**Product**

A two-spindle CNC tilting rotary table for vertical machining centres. Job shops want to machine two like parts on five sides in one clamping. Both workpieces always follow the same program.

**Fits the host machine**
- T-slots 18 wide, pitch 80
- Two free servo outputs, 230 V three-phase, 7 A each; 24 V DC
- Hydraulic oil at 25 to 35 bar; open return, under 0.5 bar
- Customers' fixtures: two faceplates 110 across at 300 pitch, bore 50 H7, four M8 and four M6 on 76

**Targets**
- 40 kg on each spindle, its centre of gravity up to 100 mm above the faceplate and 50 mm off the spindle axis
- Tilt at least 95° each way; endless rotation
- At least 20 rpm in tilt and 25 rpm in rotation
- Held while cutting, with every supply at its lowest: 500 N m on each spindle, 700 N m in tilt
- Cutting force of 6 kN straight down on either faceplate
- Lost motion under 90 arcsec on each axis, resettable with the table on the machine
- Nothing moves when power or oil fails
- Faceplates no more than 270 mm above the machine table
- Inside 1350 x 480 x 370 mm while swinging, without workpieces
- At most 330 kg

**Environment**
- Flooded with coolant and chips, two shifts a day
- The host's enclosure guards the moving parts

**Business**
- 30 a year
- Works cost under 20,000 euros; patterns and special tools under 15,000 euros in all
- We are a machine builder with turning, milling, grinding, gear cutting, sheet-metal work, welding and assembly. Foundries, forges, moulders, extruders, pressing shops, heat treaters and platers are within reach, as are the usual component suppliers.

The designer's answer:

## What the workpieces ask of each axis

The faceplates end up 45 mm above the tilt axis, so a workpiece's centre of gravity lies up to 145 above it and 50 beside it, a lever of 153 mm. Two workpieces ask for 2 x 40 x 9.81 x 0.153 = 120 N m in tilt. The cradle's own weight hangs below the axis and works against that. With the spindles horizontal, the 50 mm offset asks for 2 x 40 x 9.81 x 0.05 = 39 N m in rotation, both spindles together.

Clamping asks for far more: 500 and 700 N m. Driving and holding are therefore separate jobs.

## Two spindles, but only two servo outputs

One output must tilt and the other must turn both spindles.

| Question | Chosen | Alternative, and why it loses |
|---|---|---|
| Coupling the spindles | A worm at each spindle, both on one line | One worm and a belt: 0.02 mm of stretch on a 100 mm pulley sets the spindles 82 arcsec apart |
| Carrying the cradle | Trunnions at both ends | One end only: 6 kN on the far faceplate, 536 mm from the bearing, loads it with 3.2 kN m |
| Tilt reduction | 120:1 | 60:1 is twice as fast, but gives 114 N m where the load needs 120 |
| Holding while cutting | Oil-closed disc brakes | Worms alone: 500 N m puts 8.9 kN on bronze teeth, and the play stays |
| Closing the brakes | Oil pressure | Springs: each spindle needs 32 kN of them, in a deeper cradle that raises the faceplates |

## Worms that can be reset

Rotation runs through spur gears 20:40 and worms 1:45, so 3000 rpm becomes 33.3. Tilt runs through 24:60 and 1:48, giving 25 rpm. With a spur efficiency of 0.95 and worm friction of 0.05:

- Rotation: 2.39 x 90 x 0.95 x 0.61 = 125 N m, shared.
- Tilt: 3.18 x 120 x 0.95 x 0.63 = 228 N m. Seal drag leaves an estimated 190.

The lead angles are 4.5° and 4.9°. Friction at rest, about 0.1, locks up to 5.7°. Both motors also have a spring brake, because a worm shaken into motion has a friction of only 0.05, which locks up to 2.9°. Even without any friction, the workpieces' 39 N m in rotation and 120 in tilt come to 39 / 90 = 0.43 and 120 / 120 = 1.0 N m at the motors, whose brakes hold 2.39 and 3.18. The rotary motor's brake takes 40 mm of length, and the box is deeper by as much, to keep room for the cables' loop behind it.

Each worm has two leads, so its thread thickens by 0.03 mm per millimetre. Its thrust bearings sit in a cartridge on four M6 adjusting screws; one turn changes the play by 0.03. Covers open onto the cartridges. Both rotary worms are held on the same side of their meshes and grow the same way as they warm. A bellows coupling between them takes up that growth.

## Brakes that don't push the spindle

A ring piston presses a 1 mm spring-steel disc against the casting. The disc flexes 0.05 mm to the face, so the spindle is hardly pushed along its axis. The rotary cylinder is 164/84 mm. At 25 bar it gives 39 kN, and 39,000 x 2 x 0.1 x 0.078 = 608 N m. The tilt cylinder, 192/112 mm, gives 47.8 kN and 879 N m. The return springs bring these to an estimated 580 and 835.

A 0.8 mm spring disc draws each piston back and stops it turning. Six dowels take its half of the torque into the cover. Pressure switches report "clamped" above 23 bar and "released" below 0.7.

## Keeping the faceplates low

The cradle and its pan swing within about 156 mm of the tilt axis. Add 10 mm of air and a 31 mm base, and the axis stands at 197 and the faceplates at 242. The hold-down screws then lie under the cradle and are reached by tilting it. Ledges on the base take clamp blocks until there is power.

A crossed roller bearing, 120 x 180 x 25, locates the cradle at the drive end. A ball bearing, 130 x 180 x 24, floats 0.5 mm each way at the other. Each spindle runs in a crossed roller bearing, 100 x 140 x 16.

## Oil, cables and coolant across a swinging joint

Oil for the rotary brakes crosses the support trunnion between two filled-PTFE rings. They drag an estimated 25 N m, which the tilt drive can spare. The tilt brake is fed through a drilled gallery in the base. Cables cross in one loose loop behind the rotary motor, inside a sheet-metal box.

A weir on each spindle ring stands up into a greased groove under the faceplate, ahead of a lip seal with a dust lip. Tilt has limit switches at 112° and a stop block at 120°.

## Making thirty a year

| Pieces | Material | Process, and what it asks |
|---|---|---|
| Base, cradle, two housings | Grey iron GJL-300 | Sand cast, relieved, machined, seats ground; cores need fillets of 5 |
| End flanges | Ductile iron GJS-600 | Cast, milled |
| Spindles, trunnions | 42CrMo4 | Turned and ground; cones lead the seals on |
| Worms | 31CrMoV9 | Turned, nitrided, lapped with their wheels |
| Worm wheels | Bronze CuAl10 | Turned; teeth milled on five axes |
| Spur gears | 16MnCr5 | Hobbed, case-hardened, teeth wire-cut |
| Brake and spring discs | Spring steel | Laser-cut from hardened strip |
| Faceplates, rings, pistons, brake covers, cartridges | C45 | Turned; faceplates, pistons and cartridges ground on their working faces |
| Box, motor cover, pan | DC01, with S235 plates | Laser-cut, bent; box and cover welded |
| Manifold, cable hoods, spacer | Aluminium 6061-T6 | Milled, anodised |

The tooling limit decides the worm gears. Dual-lead hobs would be special tools for only 90 wheels a year, so the wheels are milled and lapped. It also keeps the guards to bent sheet, without dies.

Servos, bearings, seals, couplings, valves, switches, sockets and fasteners are bought.

## Building it around the worms

1. Fit the drive shaft and the first spindle, with its wheel and brake, to the cradle, and screw its worm in from the drive end. The second spindle and its worm follow, as its wheel would bar the first worm's way.
2. Fit the worms' cartridges through the front windows. Set the play, zero both spindles and clamp the coupling.
3. Build the drive head and support, each with its end flange.
4. Bolt the cradle between them, clock it true, ream and dowel.
5. Lower everything onto the base, align, ream and dowel from beneath.
6. Fit motors, manifold, box and cables, then the faceplates, which are ground level in place.

## Check against the brief

| Target | Verdict |
|---|---|
| Host and fixture interfaces | Met: 18 h7 keys, screws 160 apart, 4.4 and 5.7 of 7 A, faceplates as specified |
| 40 kg a spindle | Met: 120 of about 190 N m in tilt, 39 of 125 in rotation |
| Tilt, rotation | Met: ±110° for 95°, endless |
| Speeds | Met: 25 rpm for 20, and 33.3 for 25 |
| Clamping at 25 bar | To be tested: about 580 and 835 N m, for 500 and 700, if friction in oil reaches 0.1 |
| 6 kN cutting force | To be tested, for deflection |
| Lost motion | To be tested: 60 and 46 arcsec at each wheel's tightest place, more where it runs out; resettable in place |
| No movement without power or oil | Missed by the gears' play, the rest to be tested: both motors have spring brakes, and the workpieces ask for less than a third of what these hold, but the disc brakes let go |
| Faceplate height | Met: 242 of 270 mm |
| Swinging envelope | Met: 1223 x 434 x about 331 mm, within 1350 x 480 x 370 |
| Mass | Met: 296 of 330 kg |
| Coolant, two shifts a day | To be tested; the life of worm wheels, seals and spring discs is still to be worked out |
| Cost | Not costed; one rotary motor, milled wheels, lapped worms and bent sheet serve it. Before release, price the works cost against 20,000 euros, and patterns and special tools against 15,000 |

One hazard stays open: the disc brakes open when power or oil fails. Cutting torque then falls on the worms, and an axis can turn through its gears' play. Either the manifold needs an accumulator behind a check valve, and valves that clamp unfed, or the buyer must allow that play.

I accept these trade-offs:

- Back-pressure in the return must stay under 0.7 bar, or the pistons won't report "released".
- Warming takes up an estimated 0.007 to 0.009 of the worms' 0.015 mm play, so they can't be set much tighter.
- The swivel seals cost tilt torque.

design.py (build123d, millimetres) builds the pieces and their assembly, and ends with product, the parts list, where each made piece names the folder of its shop programs. Its other words: bodies: what moves as one, the first standing still; joins: how the copies of a body hold; joints: a tree, each at 0 in the pose drawn; flexible: thin and springy; stops: copies that meet at the end of a range; couples: gears, screws, belts and cables; springs: their two ends; order: each copy with the way it comes from, and how far; show: about six seconds of the product at work; stands: false if it is held, hung or bolted down; mounted: what a wall, door or bench holds; yearly: how many are made in a year; spec: the ratings, loads, sizes and flows of such a product; drives: what moves each axis; tools: tool points with their payload; harnesses: wires and cables with their ends, holds and runs, cut to length; fills: oil, gas, sand, potting or vacuum in a vessel, not drawn. Part 1 of 5:

FILE: design.py
"""Two-spindle CNC tilting rotary table: 110 faceplates, 197 centre height, worm drives, hydraulic disc brakes.

x runs along the tilt axis from midway between the spindles. Pairs (y, h) are taken from the tilt axis, h upward.
"""

from math import acos, atan, atan2, cos, degrees, hypot, pi, radians, sin, sqrt, tan
from typing import NamedTuple

from build123d import *


PX, NX, PY, NY, PZ, NZ = (1, 0, 0), (-1, 0, 0), (0, 1, 0), (0, -1, 0), (0, 0, 1), (0, 0, -1)
CUT = Mode.SUBTRACT
STANDING = (Align.CENTER, Align.CENTER, Align.MIN)
G18, G38, UNF34 = 9.73, 16.66, 19.05  # ISO 228 G1/8 and G3/8; 3/4-16 UNF
PITCH = {3: 0.5, 4: 0.7, 5: 0.8, 6: 1, 8: 1.25, 10: 1.5, 12: 1.75, 16: 1.5, 32: 1.5, G18: 0.907, G38: 1.337, UNF34: 1.588}
CLEARANCE = {3: 3.4, 4: 4.5, 5: 5.5, 6: 6.6, 8: 9, 10: 11, 12: 13.5}
COUNTERBORE = {4: 8, 5: 10, 6: 11, 8: 14, 10: 18, 12: 20}


# ---------------------------------------------------------------- Patterns, holes and features


class Holes(NamedTuple):
    """Like holes: their mouths, the drill's way, and a counterbore's (diameter, depth). With a pitch they are tapped."""

    places: list
    along: tuple
    d: float
    depth: float
    pitch: float = 0
    counterbore: tuple = ()
    ream: bool = False  # H7: reamed, or bored
    lead_in: float = 0
    slope: float = 45  # of the lead-in, to the hole's axis


def tapped(places, along, d, depth):
    return Holes(places, along, d, depth, PITCH[d])


def clear(places, along, screw, depth, sunk=0):
    return Holes(places, along, CLEARANCE[screw], depth, counterbore=(COUNTERBORE[screw], sunk) if sunk else ())


def reamed(places, along, d, depth):
    return Holes(places, along, d, depth, ream=True)


def bored(places, along, d, depth, lead_in=1, slope=45):
    return Holes(places, along, d, depth, ream=True, lead_in=lead_in, slope=slope)


def seal_seat(place, along, seal, depth):
    return bored([place], along, seal.d, depth, *SEAT_LEAD_IN)


def polar(r, angle):
    return r * cos(radians(angle)), r * sin(radians(angle))


def circle(d, n, start=0):
    return [polar(d / 2, start + 360 * k / n) for k in range(n)]


def fanned(r, angles, middle=0):
    return [polar(r, middle + angle) for angle in angles]


def grid(us, vs):
    return [(u, v) for u in us for v in vs]


def both(*sizes):
    return [side * size for size in sizes for side in (-1, 1)]


def shifted(points, by):
    return [(u + by[0], v + by[1], *rest) for u, v, *rest in points]


def on(axis, level, points):
    """Points of a face across that axis, as places: X takes (y, z), Y takes (x, z), Z takes (x, y)."""
    return [{"X": (level, u, v), "Y": (u, level, v), "Z": (u, v, level)}[axis] for u, v in points]


def rectangle(u0, u1, v0, v1, r=0):
    return [(u0, v0, r), (u1, v0, r), (u1, v1, r), (u0, v1, r)]


def centred(length, width, r=0, at=(0, 0)):
    return shifted(rectangle(-length / 2, length / 2, -width / 2, width / 2, r), at)


def inset(corners, by, closed=True):
    """Corners (u, v, radius) of a line that runs anticlockwise, moved inward."""
    moved = []
    for k, (u, v, r) in enumerate(corners):
        legs = [(corners[j - 1], corners[j % len(corners)]) for j in (k, k + 1) if closed or 0 < j < len(corners)]
        normals = [Vector(a[1] - b[1], b[0] - a[0]).normalized() for a, b in legs]
        step = (normals[0] + normals[-1]) * (by / (1 + normals[0].dot(normals[-1])))
        moved.append((u + step.X, v + step.Y, r and max(r - by, 2)))
    return moved


def folded(corners, thickness):
    """The section of a bent sheet whose outside runs anticlockwise through the corners."""
    return corners + inset(corners, thickness, closed=False)[::-1]


def outline(corners):
    with BuildSketch() as sketch:
        Polygon(*[corner[:2] for corner in corners], align=None)
        for u, v, *radius in corners:
            if any(radius):
                fillet(sketch.vertices().sort_by_distance((u, v, 0))[0], radius[0])
    return sketch.sketch


def disc(d, bore=0, at=(0, 0)):
    with BuildSketch() as sketch, Locations(at):
        Circle(d / 2)
        if bore:
            Circle(bore / 2, mode=CUT)
    return sketch.sketch


def hexagon(across, at=(0, 0)):
    with BuildSketch() as sketch, Locations(at):
        RegularPolygon(across / 2, 6, major_radius=False)
    return sketch.sketch


def slot(length, width, at=(0, 0)):
    with BuildSketch() as sketch, Locations(at):
        SlotOverall(length, width, rotation=90)
    return sketch.sketch


def prism(axis, section, start, end, mode=Mode.ADD):
    """Extrudes a sketch, or a list of corners, along that axis of the open part."""
    plane, way = {"X": (Plane.YZ.offset(start), PX), "Y": (Plane.XZ.offset(-start), PY), "Z": (Plane.XY.offset(start), PZ)}[axis]
    extrude(plane * (outline(section) if isinstance(section, list) else section), amount=end - start, dir=way, mode=mode)


def turned(profile, mode=Mode.ADD):
    """Revolves corners (diameter, z), which may have a radius, about the open part's z axis."""
    revolve(Plane.XZ * outline([(d / 2, *rest) for d, *rest in profile]), Axis.Z, mode=mode)


def turned_shaft(profile):
    """The same, with a fillet at the foot of each shoulder."""
    feet = [min(a, b) for a, b in zip(profile[1:], profile[2:-1]) if a[1] == b[1] and abs(a[0] - b[0]) >= 3]
    revolve(Plane.YZ * outline([(d / 2, z, ROOT_R if (d, z) in feet else 0) for d, z in profile]), Axis.Z)


def stepped(start, steps, bore=0, edge=0.5):
    """The profile of a shaft from steps (diameter, end), with both ends chamfered."""
    profile, z = [], start
    for d, end in steps:
        profile, z = profile + [(d, z), (d, end)], end
    first, last = steps[0][0], steps[-1][0]
    return [(bore, start), (first - 2 * edge, start), (first, start + edge), *profile[1:-1], (last, z - edge), (last - 2 * edge, z), (bore, z)]


def led_in(profile, seal, z, way, play=0):
    """The profile with a cone in place of the edge, at z, over which a seal goes on in that direction."""
    (small, length), edge = SEAL_LEAD_INS[seal.bore], [k for k, (d, at) in enumerate(profile) if 0 <= seal.bore - d <= 2 and abs(at - z) <= 1]
    cone = [corner for corner in [(small - play, z), (seal.bore, z + way * length)][::way] if corner not in profile]
    return profile[:edge[0]] + cone + profile[edge[-1] + 1:]


def drill(*groups):
    """Cuts holes in the open part. The drill goes two pitches deeper than the tap."""
    for holes in groups:
        with Locations(*[Plane(place, z_dir=holes.along) for place in holes.places]):
            Cylinder(holes.d / 2, holes.depth, align=STANDING, mode=CUT)
            if holes.pitch:
                Cylinder(round(holes.d - holes.pitch, 1) / 2, holes.depth + 2 * holes.pitch, align=STANDING, mode=CUT)
            if holes.counterbore:
                Cylinder(holes.counterbore[0] / 2, holes.counterbore[1], align=STANDING, mode=CUT)
            if holes.lead_in:
                Cone(holes.d / 2 + holes.lead_in, holes.d / 2 - holes.lead_in, 2 * holes.lead_in / tan(radians(holes.slope)), align=STANDING, mode=CUT)


def cored(axis, section, start, end):
    """A room in a casting, with its floor and roof filleted."""
    with BuildPart() as room:
        prism(axis, section, start, end)
        ends = room.faces().sort_by(getattr(Axis, axis))
        fillet(ends[0].edges() + ends[-1].edges(), CAST_FILLET)
    return room.part


def frame(origin, z_dir, x_dir=None):
    return Plane(origin, x_dir=x_dir, z_dir=z_dir).location


def seats(holes, grip=0):
    """Where screws bear: in the holes' counterbores or on their mouths, or on what lies between, grip thick."""
    sunk = holes.counterbore[1] if holes.counterbore else 0
    return [frame(Vector(place) + Vector(holes.along) * (sunk - grip), -Vector(holes.along)) for place in holes.places]


# ---------------------------------------------------------------- Main sizes

CENTRE_HEIGHT = 197
SOLE_Z = 5  # the keys stand this far out of the sole, in the host's T-slot
SPINDLE_PITCH = 300
SPINDLE_X = both(SPINDLE_PITCH / 2)
FACEPLATE_D = 110
TILT_RANGE, TILT_STOP = 110, 120  # the limit switches trip at 112, and the servo stops from full speed within 3 more
BRAKE_BAR = 35
SHEET = 2
RUBBER_SHEET, GASKET = 0.5, 0.4  # as cut, and as squeezed between machined faces
FOAM_SHEET, SOFT_GASKET = 1.5, 1  # the same, on the welded box and cover
CAST_FILLET, EDGE_BREAK = 5, 1.5
ROOT_R = 0.5  # in the corners of shoulders, key seats and keyways
NIP, BEARING_NIP = 0.2, 0.1  # a seat ends this far short of the hub, or the crossed roller bearing (width 0/-0.075), that is clamped on it
RING_NIP = 0.02  # a ring's or cap's spigot is faced to suit its bearing, and stands this far into it
SPIGOT_PLAY, SLIP_PLAY, PISTON_PLAY = 0.02, 0.04, 0.08  # on the diameter, off the inner piece

CRADLE_LEFT, CRADLE_RIGHT = -352, 312
CRADLE_TOP, CRADLE_BOTTOM, CRADLE_HALF = 19, -102, 97
BULGE_Y, BULGE_BOTTOM = -117, -72
DRIVE_FLANGE_T, SUPPORT_FLANGE_T, LUG_T = 33, 31, 14
DRIVE_X, DRIVE_LENGTH = 372, 132  # each housing is measured from the face that looks at the cradle
SUPPORT_X, SUPPORT_LENGTH = -401, 69
SUPPORT_END = SUPPORT_X - SUPPORT_LENGTH
HOUSING_R, HOUSING_TOP, HOUSING_FOOT = 115, 110, -155
SPACER_T, BOX_LENGTH = 16, 180
STAND_OFF = GASKET + SPACER_T + SOFT_GASKET
BOX_X = SUPPORT_END - STAND_OFF


class Ring(NamedTuple):
    """A bearing or a shaft seal."""

    bore: float
    d: float
    width: float
    dust_lip: bool = False

    @property
    def seat(self):
        """The k5 shaft that a bearing is pressed onto."""
        return round(self.bore + 0.01, 2)

    @property
    def slip_seat(self):
        """The g5 shaft for a bearing that comes preloaded, and is held by its faces."""
        return round(self.bore - 0.02, 2)


SPINDLE_BEARING, TILT_BEARING, SUPPORT_BEARING = Ring(100, 140, 16), Ring(120, 180, 25), Ring(130, 180, 24)
THRUST_BEARING, FLOATING_BEARING, SHAFT_BEARING = Ring(17, 40, 12), Ring(20, 42, 12), Ring(17, 35, 10)
SPINDLE_SEAL, TRUNNION_SEAL = Ring(110, 130, 8, dust_lip=True), Ring(140, 170, 12, dust_lip=True)  # greased between their lips
TAIL_SEAL, SHAFT_SEAL = Ring(50, 68, 8), Ring(16, 30, 7)
SEAL_LEAD_INS = {16: (14, 3), 50: (46, 4), 110: (102, 7), 125: (119.5, 8), 140: (133, 6.5)}  # DIN 3760, by the track: a cone's small end and length
SEAT_LEAD_IN, CYLINDER_LEAD_IN = (0.5, 20), (0.8, 30)  # width and slope, at the mouths of seal seats and brake bores
OILWAY, LONG_OILWAY, PORT_SEAT = 5, 7, (11, 1.5)  # drilled oilways meet across a joint in a 7 x 2 O-ring
FACE_GROOVE, RADIAL_GROOVE = (2.7, 1.5), (4, 2.4)  # width and depth, for cords of 2 and 3
END_WASHER_T = 2
DOWEL_D, DOWEL_LENGTH, DOWEL_HOLE = 10, 20, 10.5
# The support flange is clocked true to the drive trunnion, both housings' feet are ground to one centre height, and the axis is set to the keys.
# Only then are lug and feet reamed through, and pull dowels driven in from outside. Each piece's own program gives its hole at full size
PULL_DOWEL_LENGTH = 24
TIGHT = 0.01  # pull dowels and hardened pins are m6 in N7 holes, and slide into what comes off them
TIGHT_PIN_D, TIGHT_HOLE_D = DOWEL_D + TIGHT, DOWEL_D - TIGHT
PIN_D, PIN_LENGTH, PIN_HOLE = 8, 14, 7.5  # the smaller dowels, which fix the angle of a spigoted joint


class Key(NamedTuple):
    """A parallel key to DIN 6885 A, with the depths of its seat and its keyway."""

    width: float
    height: float
    length: float
    in_shaft: float
    in_hub: float


KEYS = {12: Key(4, 4, 18, 2.5, 1.8), 14: Key(5, 5, 14, 3, 2.3), 17: Key(5, 5, 14, 3, 2.3), 19: Key(6, 6, 22, 3.5, 2.8),
        50: Key(14, 9, 40, 5.5, 3.8), 70: Key(20, 12, 45, 7.5, 4.9)}  # by the shaft's diameter


class Servo(NamedTuple):
    watts: int
    torque: float
    amps: float


ROTARY_SERVO, TILT_SERVO = Servo(750, 2.39, 4.4), Servo(1000, 3.18, 5.7)

# Servo 80 face: spigot 70 x 3, four holes on 90, shaft 19 x 35
MOTOR_SQUARE, MOTOR_SPIGOT, MOTOR_FLANGE_T = 80, 70, 8
MOTOR_SCREWS = circle(90, 4, 45)
MOTOR_SHAFT_D, MOTOR_SHAFT_LENGTH, MOTOR_COLLAR, MOTOR_KEY_AT = 19, 35, 4, 22
ROTARY_MOTOR_LENGTH, TILT_MOTOR_LENGTH = 137, 140  # each with its brake
MOTOR_RPM, MOTOR_OVERLOAD = 3000, 3
SPUR_EFFICIENCY = 0.95  # with the bearings and seals of its shafts
WORM_FRICTION = 0.05  # running in oil; at rest it is twice that, and both worms lock


# ---------------------------------------------------------------- Gearing


class WormSet(NamedTuple):
    """A single-start, right-hand, dual-lead worm and its throated wheel. Shifting the worm along its axis sets the backlash."""

    module: float
    teeth: int
    worm_d: float
    width: float
    floating: float  # from the mesh to the floating bearing's shoulder
    taper: float = 0.03  # the thread thickens by so much a millimetre toward +z
    setback: float = 0  # its thrust bearings and their cartridge stand so much nearer to the mesh

    @property
    def turned_round(self):
        return self._replace(taper=-self.taper)

    @property
    def tip_d(self):
        return self.worm_d + 2 * self.module

    @property
    def root_d(self):
        return self.worm_d - 2.5 * self.module

    @property
    def throat_r(self):
        return self.worm_d / 2 - self.module

    @property
    def wheel_d(self):
        return round(self.module * (self.teeth + 3.6))

    @property
    def centres(self):
        return (self.module * self.teeth + self.worm_d) / 2

    @property
    def lead(self):
        return pi * self.module

    @property
    def lead_angle(self):
        return degrees(atan(self.module / self.worm_d))

    @property
    def efficiency(self):
        return tan(radians(self.lead_angle)) / tan(radians(self.lead_angle) + atan(WORM_FRICTION))

    def flank_lead(self, side):
        return self.lead * (1 - side * self.taper / 2)

    def flank(self, side, r, turns):
        """The z of the groove's upper (1) or lower (-1) flank at that radius, so many turns from the mesh."""
        return side * (self.lead / 4 + (r - self.worm_d / 2) * tan(radians(PRESSURE_ANGLE))) + turns * self.flank_lead(side)


class SpurPair(NamedTuple):
    pinion: int
    gear: int

    @property
    def ratio(self):
        return self.gear / self.pinion

    @property
    def centres(self):
        return SPUR_MODULE * (self.pinion + self.gear) / 2


ROTARY_SET, TILT_SET = WormSet(2.5, 45, 31.5, 24, 46), WormSet(3, 48, 35, 30, 70)
# Both rotary worms are held on the +x side of their meshes: as they warm they grow the same way, and the spindles stay in step.
FOLLOWER_SET = ROTARY_SET._replace(setback=8)
ROTARY_SPURS, TILT_SPURS = SpurPair(20, 40), SpurPair(24, 60)
SPUR_MODULE, SPUR_WIDTH = 1.5, 16
PRESSURE_ANGLE, SPUR_BACKLASH = 20, 0.015  # off each gear's teeth, which are wire-cut after hardening in place of grinding
FLANK_POINTS, FLANK_PLANES = 5, sorted([0, *both(0.35, 0.65, 0.88, 1)])  # a wheel's flank is lofted through these shares of half its width
# Each worm is lapped with its wheel, and set cold at their tightest place: with the spurs, a spindle has 60 seconds of arc of play and the tilt 46.
# Indexing and contouring warm a casting by 15 K at most, and its gears by 5 K more, which takes up 0.007 (tilt 0.009).
WORM_BACKLASH = 0.015
CROWNING, TIP_RELIEF = 0.04, 0.02  # a wheel's flanks are eased toward its faces and its tips, where the oil enters
ROTARY_RATIO, TILT_RATIO = ROTARY_SET.teeth * ROTARY_SPURS.ratio, TILT_SET.teeth * TILT_SPURS.ratio
ROTARY_TORQUE = round(ROTARY_SERVO.torque * ROTARY_RATIO * SPUR_EFFICIENCY * ROTARY_SET.efficiency)
TILT_TORQUE = round(TILT_SERVO.torque * TILT_RATIO * SPUR_EFFICIENCY * TILT_SET.efficiency)
WORM_H = -25
WORM_AT = (-ROTARY_SET.centres, WORM_H)
SHAFT_AT = (WORM_AT[0] + ROTARY_SPURS.centres, WORM_H)
TILT_MESH = 56  # from the drive housing's face
TILT_WORM_AT = (TILT_MESH, -TILT_SET.centres)
TILT_MOTOR_AT = (TILT_MESH, TILT_WORM_AT[1] + TILT_SPURS.centres)

# Along a worm, from the mesh toward its thrust bearings
WORM_HALF, WORM_BODY_D, WORM_NECK_D, WORM_BORE = 27, 24, 19, FLOATING_BEARING.d
CARTRIDGE_SEAT, THRUST_AT = 69, 75
# Four adjusting screws stand each cartridge off its seat, from 1 to 5, and four cap screws lock it against them; a turn changes the backlash by 0.03.
# To take it up, the adjusting screws are backed off: both rotary worms go toward -x, and stay in step.
CARTRIDGE_GAP = 3
THRUST_END = THRUST_AT + 2 * THRUST_BEARING.width
THREAD_END, COUPLED_END, COUPLED_D = THRUST_END + 12, 125, 15
ROTARY_GEAR_AT, TILT_GEAR_AT, GEAR_BORE, PINION_BORE = -112, -97, 17, 14
PINION_HUB_D, PINION_HUB = 31, MOTOR_SHAFT_LENGTH + NIP - MOTOR_COLLAR - SPUR_WIDTH
CIRCLIP_GROOVE = (19, 1.3)
CARTRIDGE_SQUARE, CARTRIDGE_SPIGOT, CARTRIDGE_BORE, CAP_T = centred(54, 54, 11), 16, 33, 6
CARTRIDGE_END = THRUST_END + 1
CARTRIDGE_SCREWS = grid(both(21.5), both(15))
ADJUSTERS, ADJUSTER_LENGTH = [(v, u) for u, v in CARTRIDGE_SCREWS], 30
CARTRIDGE_LENGTH = CARTRIDGE_END - CARTRIDGE_SEAT - CARTRIDGE_GAP
CARTRIDGE_HOLES = clear(on("Z", CARTRIDGE_LENGTH, CARTRIDGE_SCREWS), NZ, 5, CARTRIDGE_LENGTH)
CAP_HOLES = clear(on("Z", CAP_T, CARTRIDGE_SCREWS), NZ, 5, CAP_T)
ADJUSTER_TAPS = Holes(on("Z", CARTRIDGE_LENGTH, ADJUSTERS), NZ, 6, CARTRIDGE_LENGTH, PITCH[6], (CLEARANCE[6], 14))
ADJUSTER_HOLES = clear(on("Z", CAP_T, ADJUSTERS), NZ, 6, CAP_T)
COUPLING_D, COUPLING_LENGTH, COUPLING_HUB, COUPLING_GAP = 40, 74, 15, 1  # its bellows leaves each worm to its own thrust bearings
COUPLING_HUBS = both((COUPLING_LENGTH - COUPLING_HUB) / 2)
COUPLING_SCREWS = both(13)
COUPLING_HOLES = clear(on("X", COUPLING_D / 2, grid(COUPLING_SCREWS, [0])), NX, 5, COUPLING_D / 2, sunk=14)
COUPLING_TAPS = tapped(on("X", -COUPLING_GAP / 2, grid(COUPLING_SCREWS, COUPLING_HUBS)), NX, 5, 11)


def tooth_gaps(teeth):
    """The gaps between a spur gear's involute teeth, with rounded roots; one tooth stands on +x."""
    pitch_r = SPUR_MODULE * teeth / 2
    base_r, root_r, mouth_r = pitch_r * cos(radians(PRESSURE_ANGLE)), pitch_r - 1.25 * SPUR_MODULE, pitch_r + 1.15 * SPUR_MODULE
    start_r = max(base_r + 0.1 * SPUR_MODULE, root_r + 0.5 * SPUR_MODULE)

    def half_gap(r):
        rolled = [tan(a) - a for a in (radians(PRESSURE_ANGLE), acos(base_r / r))]
        return degrees((pi * SPUR_MODULE / 2 + SPUR_BACKLASH) / (2 * pitch_r) - rolled[0] + rolled[1])

    behind, ahead = ([polar(r, side * half_gap(r)) for r in (start_r, (start_r + mouth_r) / 2, mouth_r)] for side in (-1, 1))
    with BuildSketch() as gap:
        with BuildLine():
            ThreePointArc(*behind)
            Line(behind[-1], ahead[-1])
            ThreePointArc(*ahead[::-1])
            ThreePointArc(ahead[0], (root_r, 0), behind[0])
        make_face()
    with BuildSketch() as gaps, PolarLocations(0, teeth, 180 / teeth):
        add(gap.sketch)
    return gaps.sketch


def key_seat(shaft_d, middle):
    key = KEYS[shaft_d]
    with BuildPart() as seat:
        prism("X", slot(key.length, key.width, (0, middle)), shaft_d / 2 - key.in_shaft, shaft_d)
        fillet(seat.faces().sort_by(Axis.X)[0].edges(), ROOT_R)
    add(seat.part, mode=CUT)


def keyway(shaft_d):
    half, floor = KEYS[shaft_d].width / 2, shaft_d / 2 + KEYS[shaft_d].in_hub
    return [(0, -half, 0), (floor, -half, ROOT_R), (floor, half, ROOT_R), (0, half, 0)]


def keyed_bore(shaft_d, start, end):
    drill(bored([(0, 0, start)], PZ, shaft_d, end - start, ROOT_R))
    prism("Z", keyway(shaft_d), start, end, CUT)


def gear_profile(teeth, bore, hub=0):
    """The turned blank. The teeth have chamfered ends, or run out on a cone into the hub."""
    tip_d = SPUR_MODULE * (teeth + 2)
    foot = [(PINION_HUB_D - 1, -hub), (PINION_HUB_D, 0.5 - hub), (PINION_HUB_D, PINION_HUB_D - tip_d), (tip_d, 0)] if hub else [(tip_d - 1, 0), (tip_d, 0.5)]
    return [(bore, 0.5 - hub), (bore + 1, -hub), *foot, (tip_d, SPUR_WIDTH - 0.5), (tip_d - 1, SPUR_WIDTH), (bore + 1, SPUR_WIDTH), (bore, SPUR_WIDTH - 0.5)]


def spur_gear(teeth, bore, hub=0):
    with BuildPart() as gear:
        turned(gear_profile(teeth, bore, hub))
        prism("Z", tooth_gaps(teeth), -hub, SPUR_WIDTH, CUT)
        prism("Z", keyway(bore), -hub, SPUR_WIDTH, CUT)
    return gear.part


def make_rotary_pinion():
    return spur_gear(ROTARY_SPURS.pinion, PINION_BORE)


def make_rotary_gear():
    return spur_gear(ROTARY_SPURS.gear, GEAR_BORE)


def make_tilt_pinion():
    return spur_gear(TILT_SPURS.pinion, MOTOR_SHAFT_D, PINION_HUB)


def make_tilt_gear():
    return spur_gear(TILT_SPURS.gear, GEAR_BORE)


def gear_end_tap(z):
    return tapped([(0, 0, z)], PZ, 6, 13)


def worm_profile(gearing, gear_at=None, coupled=False):
    """The turned blank, driven at its floating end by a gear or else by the coupling. The thread runs out on a cone at each end."""
    shoulder, land = -gearing.floating, WORM_HALF - (gearing.tip_d - WORM_BODY_D) / 2
    start = gear_at - SPUR_WIDTH + NIP if gear_at else -COUPLED_END
    driven = [(GEAR_BORE, gear_at)] if gear_at else [(COUPLED_D, -THREAD_END), (WORM_NECK_D, shoulder - FLOATING_BEARING.width - 4)]
    steps = [(FLOATING_BEARING.seat, shoulder), (WORM_BODY_D, THRUST_AT - gearing.setback), (THRUST_BEARING.bore, THREAD_END - gearing.setback)]
    shaft = stepped(start, driven + steps + ([(COUPLED_D, COUPLED_END)] if coupled else []))
    middle = shaft.index(steps[1])
    return [*shaft[:middle], (WORM_BODY_D, -WORM_HALF), (gearing.tip_d, -land), (gearing.tip_d, land), (WORM_BODY_D, WORM_HALF), *shaft[middle:]]


def worm_groove(gearing, turn):
    """One turn of the groove, which narrows as the thread thickens."""
    root, mouth = gearing.root_d / 2, gearing.tip_d / 2 + 0.5
    with BuildPart() as groove:
        with BuildLine():
            Helix(gearing.lead, gearing.lead, gearing.worm_d / 2, center=(0, 0, turn * gearing.lead))
        for turns in (turn, turn + 1):
            with BuildSketch(Plane.XZ):
                Polygon(*[(r, gearing.flank(side, r, turns)) for r, side in ((root, -1), (mouth, -1), (mouth, 1), (root, 1))], align=None)
        sweep(multisection=True, is_frenet=True)
    return groove.part


def worm(gearing, gear_at=None, coupled=False):
    """A worm along z with its groove on +x at z = 0, and an M17 x 1 thread behind its thrust bearings."""
    profile, circlip = worm_profile(gearing, gear_at, coupled), -gearing.floating - FLOATING_BEARING.width
    turns = round(WORM_HALF / gearing.lead) + 1
    grooves = [worm_groove(gearing, turn) for turn in range(-turns, turns)]
    with BuildPart() as shaft:
        turned_shaft(profile)
        for groove in grooves:
            add(groove, mode=CUT)
        prism("Z", disc(WORM_BODY_D, CIRCLIP_GROOVE[0]), circlip - CIRCLIP_GROOVE[1], circlip, CUT)
        if gear_at:
            key_seat(GEAR_BORE, gear_at - SPUR_WIDTH / 2)
            drill(gear_end_tap(profile[0][1]))
    return shaft.part


def make_lead_worm():
    return worm(ROTARY_SET, ROTARY_GEAR_AT, coupled=True)


def make_follower_worm():
    return worm(FOLLOWER_SET)


def make_tilt_worm():
    return worm(TILT_SET, TILT_GEAR_AT)


def wheel_flank(gearing, side, z):
    """Points (r, angle) from root to tip of a tooth's flank in the plane z: the line on which the worm's flank rolls there."""
    pitch_r = gearing.teeth * gearing.flank_lead(side) / (2 * pi)
    play = WORM_BACKLASH / 2 + CROWNING * (2 * z / gearing.width) ** 4
    reach, line = sqrt((gearing.tip_d / 2 + 0.1) ** 2 - z ** 2), []
    while len(line) < 10 or line[-1][0] < gearing.wheel_d / 2 + 0.2:
        here, deeper = (gearing.flank(side, hypot(u, z), atan2(z, u) / (2 * pi)) for u in (reach, reach + 0.01))
        contact, height = (gearing.centres - pitch_r - reach) * 0.01 / (deeper - here), gearing.centres - reach
        r = hypot(contact, height)
        relief = TIP_RELIEF * (max(r - pitch_r, 0) / gearing.module) ** 2
        line.append((r, degrees(atan2(contact, height) + (here - contact - side * (play + relief)) / pitch_r)))
        reach -= 0.01
    return [line[k * (len(line) - 1) // (FLANK_POINTS - 1)] for k in range(FLANK_POINTS)]


def flank_curve(points):
    return Edge.make_spline(points, parameters=list(range(len(points))))


def wheel_gap(gearing):
    """The gap after the tooth that stands on -y. It curves round the worm, which lies there along +x."""
    step = 360 / gearing.teeth
    with BuildPart() as gap:
        for z in (share * (gearing.width / 2 + 0.1) for share in FLANK_PLANES):
            behind, ahead = ([polar(r, a + tooth - 90) for r, a in wheel_flank(gearing, side, z)] for side, tooth in ((1, 0), (-1, step)))
            floor = gearing.centres - sqrt((gearing.tip_d / 2 + 0.25 * gearing.module) ** 2 - z ** 2)
            with BuildSketch(Plane.XY.offset(z)):
                with BuildLine():
                    add(flank_curve(behind[::-1]))
                    ThreePointArc(behind[0], (Vector(behind[0]) + Vector(ahead[0])).normalized() * floor, ahead[0])
                    add(flank_curve(ahead))
                    Line(ahead[-1], behind[-1])
                make_face()
        loft()
    return gap.part


def wheel_profile(gearing, brake, hub_end):
    half = gearing.width / 2
    return stepped(hub_end, [(brake.hub_d, -half), (gearing.wheel_d, half)], brake.shaft_d)


def worm_wheel(gearing, brake, hub_end):
    """A rim about z = 0 whose throat wraps the worm, on a keyed hub that reaches down to the brake disc."""
    gap = wheel_gap(gearing)
    with BuildPart() as wheel:
        turned(wheel_profile(gearing, brake, hub_end))
        Torus(gearing.centres, gearing.throat_r, mode=CUT)
        drill(brake.hub_holes(hub_end, gearing.width / 2))
        prism("Z", keyway(brake.shaft_d), hub_end, gearing.width / 2, CUT)
        with PolarLocations(0, gearing.teeth):
            add(gap, mode=CUT)
    return wheel.part


def make_rotary_wheel():
    return worm_wheel(ROTARY_SET, ROTARY_BRAKE, CRADLE_BOTTOM + DISC_AT + DISC_T - WORM_H)


def make_tilt_wheel():
    return worm_wheel(TILT_SET.turned_round, TILT_BRAKE, TILT_MESH - DRIVE_LENGTH + DISC_AT + DISC_T)


def make_cartridge():
    with BuildPart() as cartridge:
        prism("Z", CARTRIDGE_SQUARE, 0, CARTRIDGE_LENGTH)
        turned(stepped(-CARTRIDGE_GAP - CARTRIDGE_SPIGOT, [(WORM_BORE - SPIGOT_PLAY, 1)]))
        prism("Z", disc(CARTRIDGE_BORE), -CARTRIDGE_GAP - CARTRIDGE_SPIGOT, CARTRIDGE_LENGTH, CUT)
        prism("Z", disc(THRUST_BEARING.d), THRUST_AT - CARTRIDGE_SEAT - CARTRIDGE_GAP, CARTRIDGE_LENGTH, CUT)
        drill(CARTRIDGE_HOLES, ADJUSTER_TAPS)
    return cartridge.part


def make_cartridge_cap():
    with BuildPart() as cap:
        prism("Z", CARTRIDGE_SQUARE, 0, CAP_T)
        prism("Z", disc(THRUST_BEARING.d - 0.1), THRUST_END - CARTRIDGE_END - RING_NIP, 0)
        prism("Z", disc(CARTRIDGE_BORE), -CAP_T, CAP_T, CUT)
        drill(CAP_HOLES, ADJUSTER_HOLES)
    return cap.part


# Along the drive shaft, in the product's x
SPUR_X = SPINDLE_X[0] + ROTARY_GEAR_AT - SPUR_WIDTH
SHAFT_BEARING_X, SHAFT_FLOAT = [CRADLE_LEFT, -316], 0.3
MOTOR_DISC_X, MOTOR_DISC_T = SUPPORT_END - 5, 14
ROTARY_MOTOR_X = MOTOR_DISC_X - MOTOR_DISC_T
JAW_D, JAW_HUB, JAW_GAP, JAW_HOLE, SPIDER_T = 40, 25, 16, 18, 12  # jaw coupling size 19
JAW_X = ROTARY_MOTOR_X + MOTOR_SHAFT_LENGTH
SHAFT_END_X = JAW_X + JAW_GAP
SHAFT_COLLAR_D, HUB_BORE = 21, 12
HUB_SHOULDER_X = SHAFT_END_X + JAW_HUB
SHAFT_TRACK_X = HUB_SHOULDER_X + SEAL_LEAD_INS[SHAFT_SEAL.bore][1]  # the seal's track is smaller than the bearings' bore
SHAFT_SEAL_X = SHAFT_TRACK_X + 1 + SHAFT_SEAL.width  # its open side; it goes in, and comes out, from the motor's end
SHAFT_TAPS = [tapped([(0, 0, NIP)], PZ, 4, 11), tapped([(0, 0, SPUR_X + SPUR_WIDTH - NIP - SHAFT_END_X)], NZ, 5, 12)]
SHAFT_KEYS = {PINION_BORE: SPUR_X + SPUR_WIDTH / 2, HUB_BORE: SHAFT_END_X + JAW_HUB / 2}


def make_drive_shaft():
    ends = [(HUB_BORE, HUB_SHOULDER_X), (SHAFT_SEAL.bore, CRADLE_LEFT - 2), (SHAFT_BEARING.seat, CRADLE_LEFT + SHAFT_BEARING.width)]
    ends += [(SHAFT_COLLAR_D, SHAFT_BEARING_X[1]), (SHAFT_BEARING.seat, SPUR_X), (PINION_BORE, SPUR_X + SPUR_WIDTH - NIP)]
    profile = stepped(NIP, [(d, x - SHAFT_END_X) for d, x in ends])
    with BuildPart() as shaft:
        turned_shaft(led_in(profile, SHAFT_SEAL, JAW_HUB, 1))
        for d, x in SHAFT_KEYS.items():
            key_seat(d, x - SHAFT_END_X)
        drill(*SHAFT_TAPS)
    return shaft.part


def end_washer(d, screw):
    with BuildPart() as washer:
        prism("Z", disc(d, CLEARANCE[screw]), 0, END_WASHER_T)
    return washer.part


def make_gear_washer():
    return end_washer(26, 6)


def make_shaft_washer():
    return end_washer(17, 5)


def make_hub_washer():
    return end_washer(17, 4)


# ---------------------------------------------------------------- Brakes: z from the cover's seat into the housing


class Brake(NamedTuple):
    bore: float  # the ring piston runs between the housing's bore and the cover's boss
    boss: float
    rim: float  # inside diameter of the face that pinches the disc
    cover_d: float
    cover_screws: list
    hub_d: float
    hub_screws: list
    shaft_d: float
    torque: float  # N m that it must hold

    @property
    def land(self):
        """The piston rests on the cover within this diameter, and oil gets behind the rest of it."""
        return self.boss + 10

    @property
    def piston_circle(self):
        return self.rim - 2 - BACKING_WIDTH

    @property
    def boss_circle(self):
        return self.piston_circle - 2 * (BACKING_WIDTH + SPRING_SPAN)

    @property
    def boss_screws(self):
        return circle(self.boss_circle, SPRING_SCREWS)

    @property
    def boss_dowels(self):
        return circle(self.boss_circle, BOSS_DOWELS, 180 / SPRING_SCREWS)

    @property
    def ledge(self):
        """Inside diameter of the piston's ledge, on which the spring disc lies."""
        return self.piston_circle - BACKING_WIDTH - 2 * CLAMP_R

    @property
    def piston_screws(self):
        return circle(self.piston_circle, SPRING_SCREWS, 180 / SPRING_SCREWS)

    @property
    def cover_holes(self):
        return clear(on("Z", -BRAKE_COVER_T, self.cover_screws), PZ, 6, BRAKE_COVER_T, sunk=5)

    @property
    def boss_taps(self):
        return tapped(on("Z", PISTON_FRONT, self.boss_screws), NZ, SPRING_SCREW, 7)

    @property
    def boss_dowel_holes(self):
        return reamed(on("Z", PISTON_FRONT, self.boss_dowels), NZ, BOSS_DOWEL_D - TIGHT, BOSS_DOWEL_SUNK + 0.5)

    @property
    def spring_dowel_holes(self):
        return reamed(on("Z", 0, self.boss_dowels), PZ, BOSS_DOWEL_D + 2 * TIGHT, SPRING_T)

    @property
    def piston_taps(self):
        return tapped(on("Z", PISTON_LEDGE, self.piston_screws), NZ, SPRING_SCREW, 7)

    def hub_holes(self, start, end):
        return clear(on("Z", start, self.hub_screws), PZ, 8, end - start)


ROTARY_BRAKE = Brake(164, 84, 150, 192, circle(178, 12), 88, circle(72, 8, 22.5), TAIL_SEAL.bore, 600)
TILT_BRAKE = Brake(192, 112, 178, 220, circle(206, 12, 15), 112, circle(95, 12), 70, 900)
BRAKE_FRICTION = 0.1  # on each face of the disc, in oil
CLAMPED_BAR, RELEASED_BAR = 23, 0.7  # each switch reports both: above the one, just under the lowest supply, the brake is closed; below the other the spring has lifted the piston
BRAKE_COVER_T, PISTON_BACK, PISTON_FRONT, BRAKE_FACE = 12, 8, 22, 41
DISC_T, DISC_GAP, PISTON_STROKE, DISC_RING_T = 1, 0.05, 0.2, 3  # collar and piston are ground to give these gaps
SPRING_T, SPRING_SPAN, BACKING_WIDTH, BACKING_T = 0.8, 22, 12, 2  # the spring disc flexes between two backing rings, from 260 to 590 N/mm2
CLAMP_R = 1  # on the two edges that it bends over: the inner backing's and the piston's ledge's
SPRING_SCREW, SPRING_SCREWS = 5, 12  # size and count on each ring
BOSS_DOWELS, BOSS_DOWEL_D, BOSS_DOWEL_LENGTH, BOSS_DOWEL_SUNK = 6, 5, 10, 7  # they take the piston's half of the braking torque from the spring disc into the boss
SPRING_PRELOAD = 0.2  # the piston's ledge stands this far above the boss, and dishes the flat spring disc
PISTON_LEDGE = PISTON_FRONT + SPRING_PRELOAD - PISTON_BACK
DISC_AT = BRAKE_FACE - DISC_GAP - DISC_T
COVER_SEAL_AT, BOSS_SEAL_AT, PISTON_SEAL_AT, FEED_AT, OIL_RELIEF = 3.5, 16, 19, 11, 2
FEED_GROOVE = (6, 0.8, 20)  # floor, depth and slope of the flanks: the tilt piston's O-ring passes the feed without touching its edge
PIPE_Y = 45
BRAKE_PORTS = grid(both(45), [PIPE_Y])
TAIL_END = -BRAKE_COVER_T - 3
FLAG_R, FLAG_D, FLAG_LENGTH = 19, 10, 13  # the home switch sees the flag, but not the tail that carries it
HOLDER_AT, HOLDER_SIZE, HOLDER_SCREWS, HOLDER_AXIS = (-45, 0), (12, 32, 20), grid([0], both(11)), 12
TAIL_COVER_HOLES = [
    tapped(on("Z", -BRAKE_COVER_T, BRAKE_PORTS), PZ, G18, 10),
    Holes(on("Z", -BRAKE_COVER_T, BRAKE_PORTS), PZ, OILWAY, BRAKE_COVER_T + PISTON_BACK),
    tapped(on("Z", -BRAKE_COVER_T, shifted(HOLDER_SCREWS, HOLDER_AT)), PZ, 4, 7),
]
HOLDER_TAP = Holes([(-HOLDER_SIZE[0] / 2, 0, -HOLDER_AXIS)], PX, 8, HOLDER_SIZE[0], pitch=1)
HOLDER_HOLES = clear(on("Z", 0, HOLDER_SCREWS), NZ, 4, HOLDER_SIZE[2])
TILT_BLEED_PORT = tapped([(0, -84, -BRAKE_COVER_T)], PZ, G18, 10)  # at the top of the ring cylinder
TILT_COVER_HOLES = [TILT_BLEED_PORT, Holes(TILT_BLEED_PORT.places, PZ, OILWAY, BRAKE_COVER_T + PISTON_BACK)]


def o_ring_groove(d, middle, inside=False):
    width, depth = RADIAL_GROOVE
    prism("Z", disc(d + 2 * depth, d - 1) if inside else disc(d + 1, d - 2 * depth), middle - width / 2, middle + width / 2, CUT)


def brake_cover(brake, ports, with_tail):
    with BuildPart() as cover:
        turned(stepped(-BRAKE_COVER_T, [(brake.cover_d, 0), (brake.bore - SLIP_PLAY, PISTON_BACK - 1), (brake.land, PISTON_BACK),
                                        (brake.boss - PISTON_PLAY, PISTON_FRONT)], edge=1))
        o_ring_groove(brake.bore, COVER_SEAL_AT)
        o_ring_groove(brake.boss, BOSS_SEAL_AT)
        prism("Z", disc(brake.boss_circle - BACKING_WIDTH - 2), 0, PISTON_FRONT, CUT)
        drill(brake.cover_holes, brake.boss_taps, brake.boss_dowel_holes, *ports)
        if with_tail:
            prism("Z", disc(TAIL_SEAL.bore + 2), -BRAKE_COVER_T, 0, CUT)
            drill(seal_seat((0, 0, -BRAKE_COVER_T), PZ, TAIL_SEAL, TAIL_SEAL.width))
    return cover.part


def brake_piston(brake):
    d, body, top = brake.bore - PISTON_PLAY, PISTON_LEDGE, DISC_AT - PISTON_STROKE - PISTON_BACK
    floor = body - CLAMP_R - 0.5
    with BuildPart() as piston:
        turned([(brake.boss + 2, 0), (brake.land, 0), (brake.land, OIL_RELIEF), (d - 4, OIL_RELIEF), (d, OIL_RELIEF + 2), (d, top - 1), (d - 2, top),
                (brake.rim, top), (brake.rim, body), (brake.ledge, body, CLAMP_R), (brake.ledge, floor), (brake.boss, floor), (brake.boss, 1)])
        o_ring_groove(brake.bore, PISTON_SEAL_AT - PISTON_BACK)
        drill(brake.piston_taps)
    return piston.part


def brake_disc(brake):
    with BuildPart() as plate:
        prism("Z", disc(brake.bore - 2, brake.shaft_d + 0.4), 0, DISC_T)
        drill(brake.hub_holes(0, DISC_T))
    return plate.part


def disc_ring(brake):
    with BuildPart() as ring:
        prism("Z", disc(brake.hub_d, brake.shaft_d + 0.4), 0, DISC_RING_T)
        drill(brake.hub_holes(0, DISC_RING_T))
    return ring.part


def spring_disc(brake):
    """Screwed to the piston, and screwed and dowelled to the boss: it draws the piston back and keeps it from turning."""
    with BuildPart() as spring:
        prism("Z", disc(brake.piston_circle + BACKING_WIDTH, brake.boss_circle - BACKING_WIDTH), 0, SPRING_T)
        drill(clear(on("Z", 0, brake.boss_screws + brake.piston_screws), PZ, SPRING_SCREW, SPRING_T), brake.spring_dowel_holes)
    return spring.part


def inner_backing(brake):
    d, bore = brake.boss_circle + BACKING_WIDTH + 2 * CLAMP_R, brake.boss_circle - BACKING_WIDTH
    with BuildPart() as ring:
        turned([(bore, 0), (d, 0, CLAMP_R), (d, BACKING_T), (bore, BACKING_T)])
        drill(clear(on("Z", 0, brake.boss_screws + brake.boss_dowels), PZ, SPRING_SCREW, BACKING_T))
    return ring.part


def outer_backing(brake):
    d = brake.piston_circle
    with BuildPart() as ring:
        prism("Z", disc(d + BACKING_WIDTH, d - BACKING_WIDTH), 0, BACKING_T)
        drill(clear(on("Z", 0, circle(d, SPRING_SCREWS)), PZ, SPRING_SCREW, BACKING_T))
    return ring.part


def make_rotary_brake_cover():
    return brake_cover(ROTARY_BRAKE, TAIL_COVER_HOLES, with_tail=True)


def make_tilt_brake_cover():
    return brake_cover(TILT_BRAKE, TILT_COVER_HOLES, with_tail=False)


def make_rotary_piston():
    return brake_piston(ROTARY_BRAKE)


def make_tilt_piston():
    return brake_piston(TILT_BRAKE)


def make_rotary_brake_disc():
    return brake_disc(ROTARY_BRAKE)


def make_tilt_brake_disc():
    return brake_disc(TILT_BRAKE)


def make_rotary_disc_ring():
    return disc_ring(ROTARY_BRAKE)


def make_tilt_disc_ring():
    return disc_ring(TILT_BRAKE)


def make_rotary_spring_disc():
    return spring_disc(ROTARY_BRAKE)


def make_tilt_spring_disc():
    return spring_disc(TILT_BRAKE)


def make_rotary_inner_backing():
    return inner_backing(ROTARY_BRAKE)


def make_rotary_outer_backing():
    return outer_backing(ROTARY_BRAKE)


def make_tilt_inner_backing():
    return inner_backing(TILT_BRAKE)


def make_tilt_outer_backing():
    return outer_backing(TILT_BRAKE)


def make_home_flag():
    with BuildPart() as flag:
        turned(stepped(0, [(FLAG_D, FLAG_LENGTH)], CLEARANCE[5], 0.3))
    return flag.part


def make_switch_holder():
    length, width, height = HOLDER_SIZE
    with BuildPart() as holder:
        prism("Z", centred(length, width), -height, 0)
        drill(HOLDER_TAP, HOLDER_HOLES)
    return holder.part


# ---------------------------------------------------------------- Spindles: z is h

BEARING_H = 1
BEARING_TOP = BEARING_H + SPINDLE_BEARING.width
SPINDLE_TOP, NOSE_CIRCLE = 33, 92
SPINDLE_BORE, SPINDLE_SHOULDER, SPINDLE_KEY_H, WHEEL_ROOM = 25, BEARING_H + BEARING_NIP, -37, 129
FACEPLATE_T, FACEPLATE_BORE, FACEPLATE_SPIGOT = 12, 50, (60, 3)  # the centring bore is 50 H7
FACEPLATE_SCREWS, FIXTURE_CIRCLE, PLUG_SCREWS = circle(NOSE_CIRCLE, 8, 22.5), 76, circle(36, 4)
FACEPLATE_HOLES = clear(on("Z", FACEPLATE_T, FACEPLATE_SCREWS), NZ, 6, FACEPLATE_T, sunk=6.5)
FIXTURE_TAPS = [tapped(on("Z", FACEPLATE_T, circle(FIXTURE_CIRCLE, 4, start)), NZ, screw, FACEPLATE_T) for screw, start in ((8, 0), (6, 45))]
FACEPLATE_PINS, FACEPLATE_PIN_D = circle(NOSE_CIRCLE, 2, 45), 6
FACEPLATE_PIN_HOLES = reamed(on("Z", 0, FACEPLATE_PINS), PZ, FACEPLATE_PIN_D + 2 * TIGHT, PIN_HOLE)
SPINDLE_PIN_HOLES = reamed(on("Z", SPINDLE_TOP, FACEPLATE_PINS), NZ, FACEPLATE_PIN_D - TIGHT, PIN_HOLE)
PLUG_HOLES = clear(on("Z", FACEPLATE_T, PLUG_SCREWS), NZ, 4, FACEPLATE_T + FACEPLATE_SPIGOT[1], sunk=5)
PULLING_TAP = tapped([(0, 0, FACEPLATE_T)], NZ, 8, 8)
SPINDLE_RING_D, SPINDLE_RING_T, SPINDLE_RING_LAND, SPINDLE_RING_SEAL = 186, 12, 148, 146
SPINDLE_RING_SCREWS = circle(170, 20)
SPINDLE_RING_HOLES = clear(on("Z", SPINDLE_RING_T, SPINDLE_RING_SCREWS), NZ, 5, SPINDLE_RING_T, sunk=5.5)
SPINDLE_COLLAR_D, COLLAR_RIM, COLLAR_NECK, COLLAR_PLAY = 109, 6, 96, 0.1  # a collar bears on the bearing's inner ring only
RING_SPIGOT = CRADLE_TOP - BEARING_TOP
SPINDLE_SEAL_AT = 0.5 - RING_SPIGOT  # in its ring
# A weir on the ring stands up into a groove under the faceplate, whose rim overhangs it and throws coolant off. The gap is packed with grease
LABYRINTH_GAP, WEIR_GROOVE_DEPTH = 0.5, 2.5
NOSE_D, NOSE_CONE = SEAL_LEAD_INS[SPINDLE_SEAL.bore]
SPINDLE_NOSE_TAPS = [tapped(on("Z", SPINDLE_TOP, FACEPLATE_SCREWS), NZ, 6, 12), tapped(on("Z", SPINDLE_TOP - FACEPLATE_SPIGOT[1], PLUG_SCREWS), NZ, 4, 8)]
SPINDLE_TAIL_TAPS = [tapped(on("Z", SPINDLE_SHOULDER, ROTARY_BRAKE.hub_screws), PZ, 8, 16), tapped([(-FLAG_R, 0, CRADLE_BOTTOM + TAIL_END)], PZ, 5, 10)]


def make_spindle():
    tail, (recess_d, recess) = CRADLE_BOTTOM + TAIL_END, FACEPLATE_SPIGOT
    profile = stepped(tail, [(TAIL_SEAL.bore, SPINDLE_SHOULDER), (SPINDLE_BEARING.slip_seat, BEARING_TOP), (SPINDLE_SEAL.bore, SPINDLE_TOP)], SPINDLE_BORE)
    with BuildPart() as spindle:
        turned_shaft(led_in(led_in(profile, TAIL_SEAL, tail, 1), SPINDLE_SEAL, SPINDLE_TOP, -1))
        prism("Z", disc(recess_d), SPINDLE_TOP - recess, SPINDLE_TOP, CUT)
        key_seat(ROTARY_BRAKE.shaft_d, SPINDLE_KEY_H)
        drill(*SPINDLE_NOSE_TAPS, SPINDLE_PIN_HOLES, *SPINDLE_TAIL_TAPS)
    return spindle.part


def make_faceplate():
    spigot_d, spigot = FACEPLATE_SPIGOT
    with BuildPart() as faceplate:
        turned(stepped(NIP - spigot, [(spigot_d - SPIGOT_PLAY, 0), (FACEPLATE_D, FACEPLATE_T)], FACEPLATE_BORE))
        prism("Z", face_groove(NOSE_D), 0, WEIR_GROOVE_DEPTH, CUT)
        drill(FACEPLATE_HOLES, FACEPLATE_PIN_HOLES, *FIXTURE_TAPS)
    return faceplate.part


def make_centre_plug():
    with BuildPart() as plug:
        turned(stepped(-FACEPLATE_SPIGOT[1], [(FACEPLATE_BORE - SLIP_PLAY, FACEPLATE_T)], edge=0.3))
        drill(PLUG_HOLES, PULLING_TAP)
    return plug.part


def seal_ring(d, thickness, bearing, seal, o_ring, lip):
    """A ring that clamps a bearing by its spigot and holds a shaft seal behind a labyrinth lip."""
    turned(stepped(-RING_SPIGOT - RING_NIP, [(bearing.d - SLIP_PLAY, 0), (d, thickness)], seal.bore + 2 * LABYRINTH_GAP))
    drill(seal_seat((0, 0, -RING_SPIGOT - RING_NIP), PZ, seal, RING_SPIGOT + RING_NIP + lip))
    prism("Z", face_groove(o_ring), 0, FACE_GROOVE[1], CUT)


def make_spindle_ring():
    nose, land, play = SPINDLE_TOP - CRADLE_TOP, SPINDLE_RING_T + 1, 2 * LABYRINTH_GAP
    crest, weir_d = nose + WEIR_GROOVE_DEPTH - LABYRINTH_GAP, NOSE_D + 2 * FACE_GROOVE[0] - play
    with BuildPart() as ring:
        seal_ring(SPINDLE_RING_D, SPINDLE_RING_T, SPINDLE_BEARING, SPINDLE_SEAL, SPINDLE_RING_SEAL, SPINDLE_SEAL_AT + SPINDLE_SEAL.width)
        turned([(SPINDLE_SEAL.bore + play, nose - NOSE_CONE), (SPINDLE_RING_LAND, nose - NOSE_CONE), (SPINDLE_RING_LAND, land), (weir_d, land), (weir_d, crest),
                (NOSE_D + play, crest), (NOSE_D + play, nose)])
        drill(SPINDLE_RING_HOLES)
    return ring.part


def make_spindle_collar():
    height = BEARING_H - WORM_H - ROTARY_SET.width / 2
    with BuildPart() as collar:
        turned(stepped(0, [(COLLAR_NECK, height - COLLAR_RIM), (SPINDLE_COLLAR_D, height)], ROTARY_BRAKE.shaft_d + COLLAR_PLAY))
        chamfer(collar.edges().filter_by(GeomType.CIRCLE).sort_by(SortBy.RADIUS)[:2], ROOT_R)
        drill(ROTARY_BRAKE.hub_holes(0, height))
    return collar.part


# ---------------------------------------------------------------- Window covers


class Cover(NamedTuple):
    size: tuple
    thickness: float
    opening: tuple
    screws: list
    places: list  # its middles, on the face that it closes

    @property
    def taps(self):
        return [screw for place in self.places for screw in shifted(self.screws, place)]

    @property
    def windows(self):
        return [shifted(self.rim(0), place) for place in self.places]

    def rim(self, by):
        """The window's outline, moved outward."""
        return centred(*[size + 2 * by for size in self.opening], WINDOW_R + by)


WINDOW_R, COVER_CORNER_R, FRONT_COVER_T, FLAT_COVER_T = 6, 4, 2.5, 4
COVER_SPIGOT, COVER_PLAY = 7.5, 0.2  # a spigot stiffens each front cover, and carries its O-ring into a rebate of the window
COVER_LAND = 3  # from the window to a flat cover's O-ring groove
END_COVER = Cover((110, 80), FRONT_COVER_T, (90, 65), grid(both(49), both(34.5)), grid(both(256), [WORM_H]))

MIDDLE_COVER = Cover((180, 80), FRONT_COVER_T, (SPINDLE_PITCH - 2 * CARTRIDGE_SEAT, 62), grid(both(84), both(34.5)), [(0, WORM_H)])
TOP_COVER = Cover((82, 104), FLAT_COVER_T, (58, 80), grid(both(35), both(46)), [(0, 36)])
POCKET_COVER = Cover((44, 72), FLAT_COVER_T, (20, 48), grid(both(16), both(30)), [(286, 0)])
INSPECTION_COVER = Cover((56, 80), FLAT_COVER_T, (30, 54), grid(both(22), both(34)), [(51, -10)])
NAMEPLATE = Cover((66, 58), 1, (), grid(both(28), both(24)), [(-166, -14)])
OIL_TAG_SIZE, OIL_TAG_AT = (32, 9, 0.5), (109, -51)
DRIVE_TAG_SIZE, DRIVE_TAG_AT = (12, 48, 0.5), (124, 0)


def cover_plate(cover, screw=4):
    prism("Z", centred(*cover.size, COVER_CORNER_R), 0, cover.thickness)
    drill(cover_holes(cover, screw))


def cover_holes(cover, screw=4):
    return clear(on("Z", 0, cover.screws), PZ, screw, cover.thickness)


def window_groove(cover):
    with BuildSketch() as groove:
        add(outline(cover.rim(COVER_LAND + FACE_GROOVE[0])))
        add(outline(cover.rim(COVER_LAND)), mode=CUT)
    return groove.sketch


def front_cover(cover):
    with BuildPart() as plate:
        cover_plate(cover)
        prism("Z", cover.rim(-COVER_PLAY), -COVER_SPIGOT, 0)
    return plate.part


def flat_cover(cover):
    with BuildPart() as plate:
        cover_plate(cover)
        prism("Z", window_groove(cover), 0, FACE_GROOVE[1], CUT)
    return plate.part


def make_end_cover():
    return front_cover(END_COVER)


def make_middle_cover():
    return front_cover(MIDDLE_COVER)


def make_top_cover():
    return flat_cover(TOP_COVER)


def make_pocket_cover():
    return flat_cover(POCKET_COVER)


def make_inspection_cover():
    return flat_cover(INSPECTION_COVER)


def make_nameplate():
    with BuildPart() as plate:
        cover_plate(NAMEPLATE, 3)
    return plate.part


def tag(size):
    with BuildPart() as strip:
        prism("Z", centred(*size[:2], 1), 0, size[2])
    return strip.part


def make_oil_tag():
    return tag(OIL_TAG_SIZE)


def make_drive_tag():
    return tag(DRIVE_TAG_SIZE)


# ---------------------------------------------------------------- Cradle, end flanges and pan

KNEE_H, KEEL_H, KEEL_HALF = -119, -143, 55  # the underside slopes to a keel
FLANGE_TOP, FLANGE_SHOULDER, LUG_TOP = 75, 15, 78
CORE_Y, CORE_H, CORE_STOCK, SPINDLE_BOSS_D = (-85, 81), (-59, 7), 3, 188  # oil chambers
OIL_PASSAGE = Holes([(END_COVER.places[0][0], 0, -34)], PX, 30, SPINDLE_X[1] - END_COVER.places[0][0])  # cored, to level the oil
DRY_POCKET_X, DRY_POCKET_R = (248, 296), 8  # open from below, to reach the drive flange's screws
DRY_POCKETS = [(rectangle(*DRY_POCKET_X, -32, 83, DRY_POCKET_R), CORE_H[1]), (rectangle(*DRY_POCKET_X, -87, 0, DRY_POCKET_R), -68)]  # each with its roof
CRADLE_OUTLINE = [(CRADLE_HALF, CRADLE_BOTTOM, 0), (CRADLE_HALF, CRADLE_TOP, 0), (BULGE_Y, CRADLE_TOP, 0), (BULGE_Y, BULGE_BOTTOM, 3),
                  (-CRADLE_HALF, BULGE_BOTTOM, 5), (-CRADLE_HALF, CRADLE_BOTTOM, 0)]
CARTRIDGE_ROOM = centred(END_COVER.opening[0], MIDDLE_COVER.opening[1], WINDOW_R, END_COVER.places[1])  # for the follower worm's cartridge
FRONT_WINDOWS = list(zip([*END_COVER.windows, *MIDDLE_COVER.windows, CARTRIDGE_ROOM], (-60, -60, -42, -44)))  # each with its floor
FRONT_REBATES = [shifted(cover.rim(FACE_GROOVE[0] - COVER_PLAY), place) for cover in (END_COVER, MIDDLE_COVER) for place in cover.places]
REBATE_FLOOR = BULGE_Y + FACE_GROOVE[1]
TOP_WINDOWS = TOP_COVER.windows + POCKET_COVER.windows
